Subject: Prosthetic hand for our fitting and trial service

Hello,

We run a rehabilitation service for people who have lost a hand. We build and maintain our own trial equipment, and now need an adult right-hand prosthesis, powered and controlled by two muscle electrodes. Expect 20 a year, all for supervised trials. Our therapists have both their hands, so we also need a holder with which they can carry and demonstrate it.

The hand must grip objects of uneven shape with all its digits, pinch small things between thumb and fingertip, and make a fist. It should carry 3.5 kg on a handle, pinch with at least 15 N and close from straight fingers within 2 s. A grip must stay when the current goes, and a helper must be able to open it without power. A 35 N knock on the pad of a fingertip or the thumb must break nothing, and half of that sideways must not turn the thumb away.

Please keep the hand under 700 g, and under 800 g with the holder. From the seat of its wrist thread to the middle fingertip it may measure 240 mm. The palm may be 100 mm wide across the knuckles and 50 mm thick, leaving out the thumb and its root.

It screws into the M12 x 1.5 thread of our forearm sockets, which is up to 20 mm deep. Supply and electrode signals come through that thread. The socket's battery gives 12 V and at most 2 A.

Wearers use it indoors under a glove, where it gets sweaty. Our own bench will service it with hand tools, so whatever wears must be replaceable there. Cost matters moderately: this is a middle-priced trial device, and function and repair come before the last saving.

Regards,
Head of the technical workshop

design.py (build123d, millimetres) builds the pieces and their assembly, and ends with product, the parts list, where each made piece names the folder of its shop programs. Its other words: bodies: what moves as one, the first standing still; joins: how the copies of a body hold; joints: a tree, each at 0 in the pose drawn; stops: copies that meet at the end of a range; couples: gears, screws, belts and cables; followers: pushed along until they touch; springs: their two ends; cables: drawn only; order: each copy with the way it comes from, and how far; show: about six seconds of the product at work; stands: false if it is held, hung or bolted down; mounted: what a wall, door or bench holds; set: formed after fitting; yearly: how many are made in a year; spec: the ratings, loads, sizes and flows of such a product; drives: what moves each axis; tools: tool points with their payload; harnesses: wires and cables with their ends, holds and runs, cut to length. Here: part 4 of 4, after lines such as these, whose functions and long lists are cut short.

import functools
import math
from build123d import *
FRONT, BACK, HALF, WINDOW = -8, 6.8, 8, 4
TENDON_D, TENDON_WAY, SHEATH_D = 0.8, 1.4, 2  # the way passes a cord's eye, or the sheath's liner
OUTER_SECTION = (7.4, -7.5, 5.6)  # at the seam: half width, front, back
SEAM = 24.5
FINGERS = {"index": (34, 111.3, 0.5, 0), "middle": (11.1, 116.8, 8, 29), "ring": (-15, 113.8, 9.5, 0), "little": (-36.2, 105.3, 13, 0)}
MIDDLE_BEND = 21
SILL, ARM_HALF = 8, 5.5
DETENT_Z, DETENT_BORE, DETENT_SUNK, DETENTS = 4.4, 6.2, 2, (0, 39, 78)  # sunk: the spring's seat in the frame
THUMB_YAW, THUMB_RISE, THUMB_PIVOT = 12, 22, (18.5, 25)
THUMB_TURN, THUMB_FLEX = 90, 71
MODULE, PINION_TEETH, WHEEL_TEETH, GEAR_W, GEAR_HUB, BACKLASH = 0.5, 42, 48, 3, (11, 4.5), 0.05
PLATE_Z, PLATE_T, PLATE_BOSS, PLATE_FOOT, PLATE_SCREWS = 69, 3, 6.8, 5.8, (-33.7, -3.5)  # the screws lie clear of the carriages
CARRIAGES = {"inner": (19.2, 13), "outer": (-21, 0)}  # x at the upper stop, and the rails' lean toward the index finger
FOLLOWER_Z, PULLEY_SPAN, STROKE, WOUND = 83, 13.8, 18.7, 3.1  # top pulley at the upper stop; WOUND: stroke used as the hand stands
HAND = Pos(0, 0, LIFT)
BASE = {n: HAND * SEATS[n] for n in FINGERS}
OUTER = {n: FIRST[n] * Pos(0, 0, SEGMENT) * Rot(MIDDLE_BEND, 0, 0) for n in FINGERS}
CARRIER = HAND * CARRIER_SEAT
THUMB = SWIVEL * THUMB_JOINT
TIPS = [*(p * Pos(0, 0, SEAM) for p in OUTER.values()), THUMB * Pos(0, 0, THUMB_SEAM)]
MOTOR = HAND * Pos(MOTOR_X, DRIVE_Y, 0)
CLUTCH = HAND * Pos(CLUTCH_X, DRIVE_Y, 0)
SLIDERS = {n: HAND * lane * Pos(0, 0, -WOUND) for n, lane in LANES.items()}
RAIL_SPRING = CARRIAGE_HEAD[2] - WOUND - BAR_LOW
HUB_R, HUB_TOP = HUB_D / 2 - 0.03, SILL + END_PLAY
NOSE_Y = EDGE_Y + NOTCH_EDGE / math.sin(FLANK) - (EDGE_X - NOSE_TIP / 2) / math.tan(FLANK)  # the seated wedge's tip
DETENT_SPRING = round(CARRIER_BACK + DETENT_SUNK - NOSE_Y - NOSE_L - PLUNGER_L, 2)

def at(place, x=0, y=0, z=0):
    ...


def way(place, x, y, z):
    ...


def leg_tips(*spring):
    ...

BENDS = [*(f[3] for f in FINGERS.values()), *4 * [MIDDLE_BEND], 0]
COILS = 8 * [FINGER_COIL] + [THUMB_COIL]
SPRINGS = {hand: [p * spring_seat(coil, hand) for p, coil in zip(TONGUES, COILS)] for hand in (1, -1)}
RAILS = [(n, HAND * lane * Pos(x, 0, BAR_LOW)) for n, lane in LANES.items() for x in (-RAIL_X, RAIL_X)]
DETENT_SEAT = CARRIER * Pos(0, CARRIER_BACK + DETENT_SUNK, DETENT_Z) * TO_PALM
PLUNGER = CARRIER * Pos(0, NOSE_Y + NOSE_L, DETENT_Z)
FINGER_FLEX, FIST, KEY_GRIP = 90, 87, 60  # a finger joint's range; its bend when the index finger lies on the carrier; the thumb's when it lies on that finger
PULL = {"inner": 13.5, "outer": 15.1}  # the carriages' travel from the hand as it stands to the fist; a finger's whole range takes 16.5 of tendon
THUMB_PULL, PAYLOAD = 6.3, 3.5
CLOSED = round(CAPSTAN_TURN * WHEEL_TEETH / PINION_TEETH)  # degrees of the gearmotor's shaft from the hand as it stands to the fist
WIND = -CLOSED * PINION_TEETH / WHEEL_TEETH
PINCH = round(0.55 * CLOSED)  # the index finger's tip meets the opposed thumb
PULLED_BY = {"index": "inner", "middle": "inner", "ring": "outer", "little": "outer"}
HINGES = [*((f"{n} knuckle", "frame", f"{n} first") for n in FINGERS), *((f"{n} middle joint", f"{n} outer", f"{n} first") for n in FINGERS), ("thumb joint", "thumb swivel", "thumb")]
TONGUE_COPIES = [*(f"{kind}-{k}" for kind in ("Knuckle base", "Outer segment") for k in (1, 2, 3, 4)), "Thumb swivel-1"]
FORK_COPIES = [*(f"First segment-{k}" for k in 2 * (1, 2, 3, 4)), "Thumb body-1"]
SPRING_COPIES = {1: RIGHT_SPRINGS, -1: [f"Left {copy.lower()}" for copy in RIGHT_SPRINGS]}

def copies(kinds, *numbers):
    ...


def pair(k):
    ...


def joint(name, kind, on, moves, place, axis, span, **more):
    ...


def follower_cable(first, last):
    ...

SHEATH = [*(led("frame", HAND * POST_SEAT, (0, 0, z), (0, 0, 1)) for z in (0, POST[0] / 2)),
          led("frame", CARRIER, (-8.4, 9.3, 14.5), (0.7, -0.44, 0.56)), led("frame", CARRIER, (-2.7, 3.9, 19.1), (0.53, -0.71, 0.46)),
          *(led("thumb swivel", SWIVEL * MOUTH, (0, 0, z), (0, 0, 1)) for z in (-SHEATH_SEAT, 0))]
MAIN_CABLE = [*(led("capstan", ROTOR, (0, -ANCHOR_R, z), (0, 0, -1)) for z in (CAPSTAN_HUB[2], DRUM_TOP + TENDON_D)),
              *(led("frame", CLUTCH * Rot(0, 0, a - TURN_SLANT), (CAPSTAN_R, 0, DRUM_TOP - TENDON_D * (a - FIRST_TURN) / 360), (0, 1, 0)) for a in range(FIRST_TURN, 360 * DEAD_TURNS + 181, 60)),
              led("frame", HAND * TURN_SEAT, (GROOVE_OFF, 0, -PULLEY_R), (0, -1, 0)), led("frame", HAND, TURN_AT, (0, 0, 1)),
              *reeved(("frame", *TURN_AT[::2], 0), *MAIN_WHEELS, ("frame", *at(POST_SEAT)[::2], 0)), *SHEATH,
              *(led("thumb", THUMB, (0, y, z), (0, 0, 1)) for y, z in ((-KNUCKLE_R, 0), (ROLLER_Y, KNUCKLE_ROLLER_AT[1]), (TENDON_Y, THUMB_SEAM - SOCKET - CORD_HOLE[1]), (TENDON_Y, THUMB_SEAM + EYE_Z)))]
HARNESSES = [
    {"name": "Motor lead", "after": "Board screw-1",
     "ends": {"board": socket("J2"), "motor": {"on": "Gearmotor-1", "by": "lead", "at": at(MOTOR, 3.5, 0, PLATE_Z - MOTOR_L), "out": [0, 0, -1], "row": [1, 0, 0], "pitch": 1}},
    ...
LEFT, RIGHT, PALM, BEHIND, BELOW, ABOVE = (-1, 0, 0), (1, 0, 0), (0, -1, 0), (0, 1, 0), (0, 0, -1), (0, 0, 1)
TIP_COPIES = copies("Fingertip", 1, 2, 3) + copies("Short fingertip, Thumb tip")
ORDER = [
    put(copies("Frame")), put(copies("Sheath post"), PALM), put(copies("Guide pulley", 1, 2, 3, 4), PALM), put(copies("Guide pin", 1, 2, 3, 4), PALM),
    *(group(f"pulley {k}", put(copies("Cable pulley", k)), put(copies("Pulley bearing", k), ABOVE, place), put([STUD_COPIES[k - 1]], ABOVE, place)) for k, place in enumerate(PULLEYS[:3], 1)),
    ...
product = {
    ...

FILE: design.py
    "joints": [
        # With the thumb opposed, the tips meet before the fist is closed.
        joint("grasp", "hinge", "frame", "motor shaft", MOTOR * Pos(0, 0, PLATE_Z), ABOVE, [0, CLOSED], after={"thumb turn": DETENTS[-1]}),
        joint("capstan", "hinge", "frame", "capstan", CLUTCH * Pos(0, 0, PLATE_Z), ABOVE, None),
        *(joint(f"{n} carriage", "slide", "frame", f"{n} carriage", place, BELOW, [-WOUND, STROKE - WOUND]) for n, place in SLIDERS.items()),
        *(joint(f"{n} knuckle", "hinge", "frame", f"{n} first", BASE[n], RIGHT, [-f[3], FINGER_FLEX - f[3]]) for n, f in FINGERS.items()),
        *(joint(f"{n} middle joint", "hinge", f"{n} first", f"{n} outer", OUTER[n], RIGHT, [-MIDDLE_BEND, FINGER_FLEX - MIDDLE_BEND]) for n in FINGERS),
        joint("thumb turn", "hinge", "frame", "thumb swivel", CARRIER * Pos(0, 0, SILL / 2), ABOVE, [-THUMB_YAW, THUMB_TURN - THUMB_YAW], holds_by=["Detent plunger-1", "Thumb hub-1"]),
        joint("thumb joint", "hinge", "thumb swivel", "thumb", THUMB, RIGHT, [0, THUMB_FLEX]),
        joint("detent", "slide", "frame", "detent plunger", PLUNGER, BEHIND, [0, round(HUB_R - NOSE_Y + 0.05, 1)]),
    ],
    "stops": [
        *({"joint": name, "at": -bend, "between": [fork, tongue_copy]} for (name, _, _), bend, fork, tongue_copy in zip(HINGES, BENDS, FORK_COPIES, TONGUE_COPIES)),
        *({"joint": name, "at": FINGER_FLEX - BENDS[j], "between": [f"Tendon roller-{j + 1}", TONGUE_COPIES[j]]} for j, (name, _, _) in enumerate(HINGES[:8])),
        {"joint": "thumb joint", "at": THUMB_FLEX, "between": ["Thumb body-1", "Thumb carrier-1"]},
        *({"joint": "thumb turn", "at": end - THUMB_YAW, "between": ["Thumb swivel-1", "Thumb carrier-1"]} for end in (0, THUMB_TURN)),
        *({"joint": f"{n} carriage", "at": end - WOUND, "between": [f"Carriage-{k}", f"Rail bar-{bar}"]} for k, n in enumerate(CARRIAGES, 1) for end, bar in zip((STROKE, 0), pair(k))),
    ],
    "couples": [
        {"follows": "capstan", "drive": "grasp", "ratio": -PINION_TEETH / WHEEL_TEETH, "between": ["Wheel-1", "Pinion-1"]},
        # The differential has no fixed ratios: springs share the stroke, and a digit that meets an object leaves it to the others. These are the empty hand's means
        *({"follows": f"{n} carriage", "drive": "capstan", "ratio": PULL[n] / WIND, "cable": True} for n in CARRIAGES),
        {"follows": "thumb joint", "drive": "capstan", "ratio": KEY_GRIP / WIND, "cable": True},
        *({"follows": name, "drive": f"{side} carriage", "ratio": (FIST - bend) / PULL[side], "cable": True} for (name, _, _), bend, side in zip(HINGES, BENDS, 2 * [*PULLED_BY.values()])),
    ],
    "followers": [{"joint": "detent", "between": ["Detent plunger-1", "Thumb hub-1"], "toward": -1}],
    "springs": [
        *({"copy": copy, "from": [tongue_body, at(place, *leg_tips(coil, bend, hand)[0])], "to": [fork_body, at(place, *leg_tips(coil, bend, hand)[1])]}
          for hand in (1, -1) for copy, (_, tongue_body, fork_body), place, coil, bend in zip(SPRING_COPIES[hand], HINGES, SPRINGS[hand], COILS, BENDS)),
        *({"copy": f"Rail spring-{k}", "from": ["frame", at(place)], "to": [f"{n} carriage", at(place, z=RAIL_SPRING)]} for k, (n, place) in enumerate(RAILS, 1)),
        *({"copy": copy, "from": ["frame", at(DETENT_SEAT)], "to": ["detent plunger", at(DETENT_SEAT, z=DETENT_SPRING)]} for copy in copies("Detent spring, Inner detent spring")),
    ],
    # Rails: +12V, 1.45 A at most, from the socket's protected 3-cell battery by the wrist lead (J1), through fuse F1 and diode D1; +3V3, 40 mA, from regulator U3.
    # Gearmotor: bridge U2, which limits it to 1.15 A in closing and 1.38 A in opening, by the motor lead (J2); its encoder goes by the same lead to the controller U1.
    # Capstan's angle sensor: I2C of U1, by the sensor lead (J3). The two EMG electrodes of the socket: analogue inputs of U1, by the wrist lead.
    # No electric brake: the roller clutch holds the grip without current. The battery's switch is on the socket.
    "cables": [
        *({"d": TENDON_D, "finish": "grey plastic", "through": points}
          for points in (MAIN_CABLE, follower_cable("index", "middle"), follower_cable("ring", "little"))),
        {"d": SHEATH_D, "finish": "blackened steel", "through": SHEATH},
    ],
    "harnesses": HARNESSES,
    # In closing, 0.35 N m at 0.52 A and 550 degrees a second is 98 N in the main cable, of which 75 N reach the thumb and 80 N the index finger's middle joint: 8 N in the tip pinch.
    # The peak, at 1.15 A, is 215 N and 17 N; it lasts a moment, and the clutch then keeps that grip. Opening may take 1.38 A, which gives 0.93 N m.
    # The empty hand asks a third of the rated torque; the shaft then makes 714 degrees a second, and closes the straight fingers in 1.8 s.
    "drives": [{"joint": "grasp", "by": ["Gearmotor-1", "Gearmotor shaft-1"], "rated": 0.35, "peak": 0.77, "speed": 714, "brake": False}],
    # In a power grasp the four fingers share the payload, on a handle in the crook of their middle joints. Smooth, wide things need the friction of the wearer's glove.
    "tools": [{"on": f"Outer segment-{k}", "at": at(place, 0, OUTER_SECTION[1], SEAM / 2), "payload_kg": PAYLOAD / 4} for k, place in enumerate(OUTER.values(), 1)],
    "order": ORDER,
    "show": [{"move": {"grasp": PINCH}, "seconds": 1}, {"move": {"grasp": 0}, "seconds": 1}, {"move": {"thumb turn": DETENTS[-1]}, "seconds": 0.8},
             {"move": {"grasp": CLOSED}, "seconds": 1.7}, {"move": {"grasp": 0}, "seconds": 1.7}, {"move": {"thumb turn": 0}, "seconds": 0.8}],
    "stands": False,
    "mounted": ["Holder-1"],  # a person holds it
    "spec": {"grams": 720,  # an estimate: 600 for the hand, 120 for holder, nut and cuff
             "volts": 12, "watts": 17, "mates": [["Wrist adapter-1", "M12x1.5"]],
             "work": [{"drive": "grasp", "by": "motor", "out": "index knuckle", "travel": FIST, "newtons": 410, "rated": 350}],
             # The payload's weight across the wrist, and the same force as a knock on a fingertip and on the thumb.
             # On a straight finger that knock puts 35 MPa on the joint's bushes; on one that grips, about the 1.1 N m on the clutch at which its ring slips. Half the payload leans sideways on the thumb.
             "loads": [{"on": "Frame-1", "newtons": 10 * PAYLOAD, "way": [-1, 0, 0], "at": at(HAND, 0, -30, 85)},
                       *({"on": TIP_COPIES[k], "newtons": 10 * PAYLOAD, "way": way(TIPS[k], *BEHIND), "at": at(TIPS[k], 0, FRONT, 13)} for k in (0, 4)),
                       {"on": TIP_COPIES[4], "newtons": 5 * PAYLOAD, "way": way(TIPS[4], *LEFT), "at": at(TIPS[4], HALF, 0, 9)}]},
}
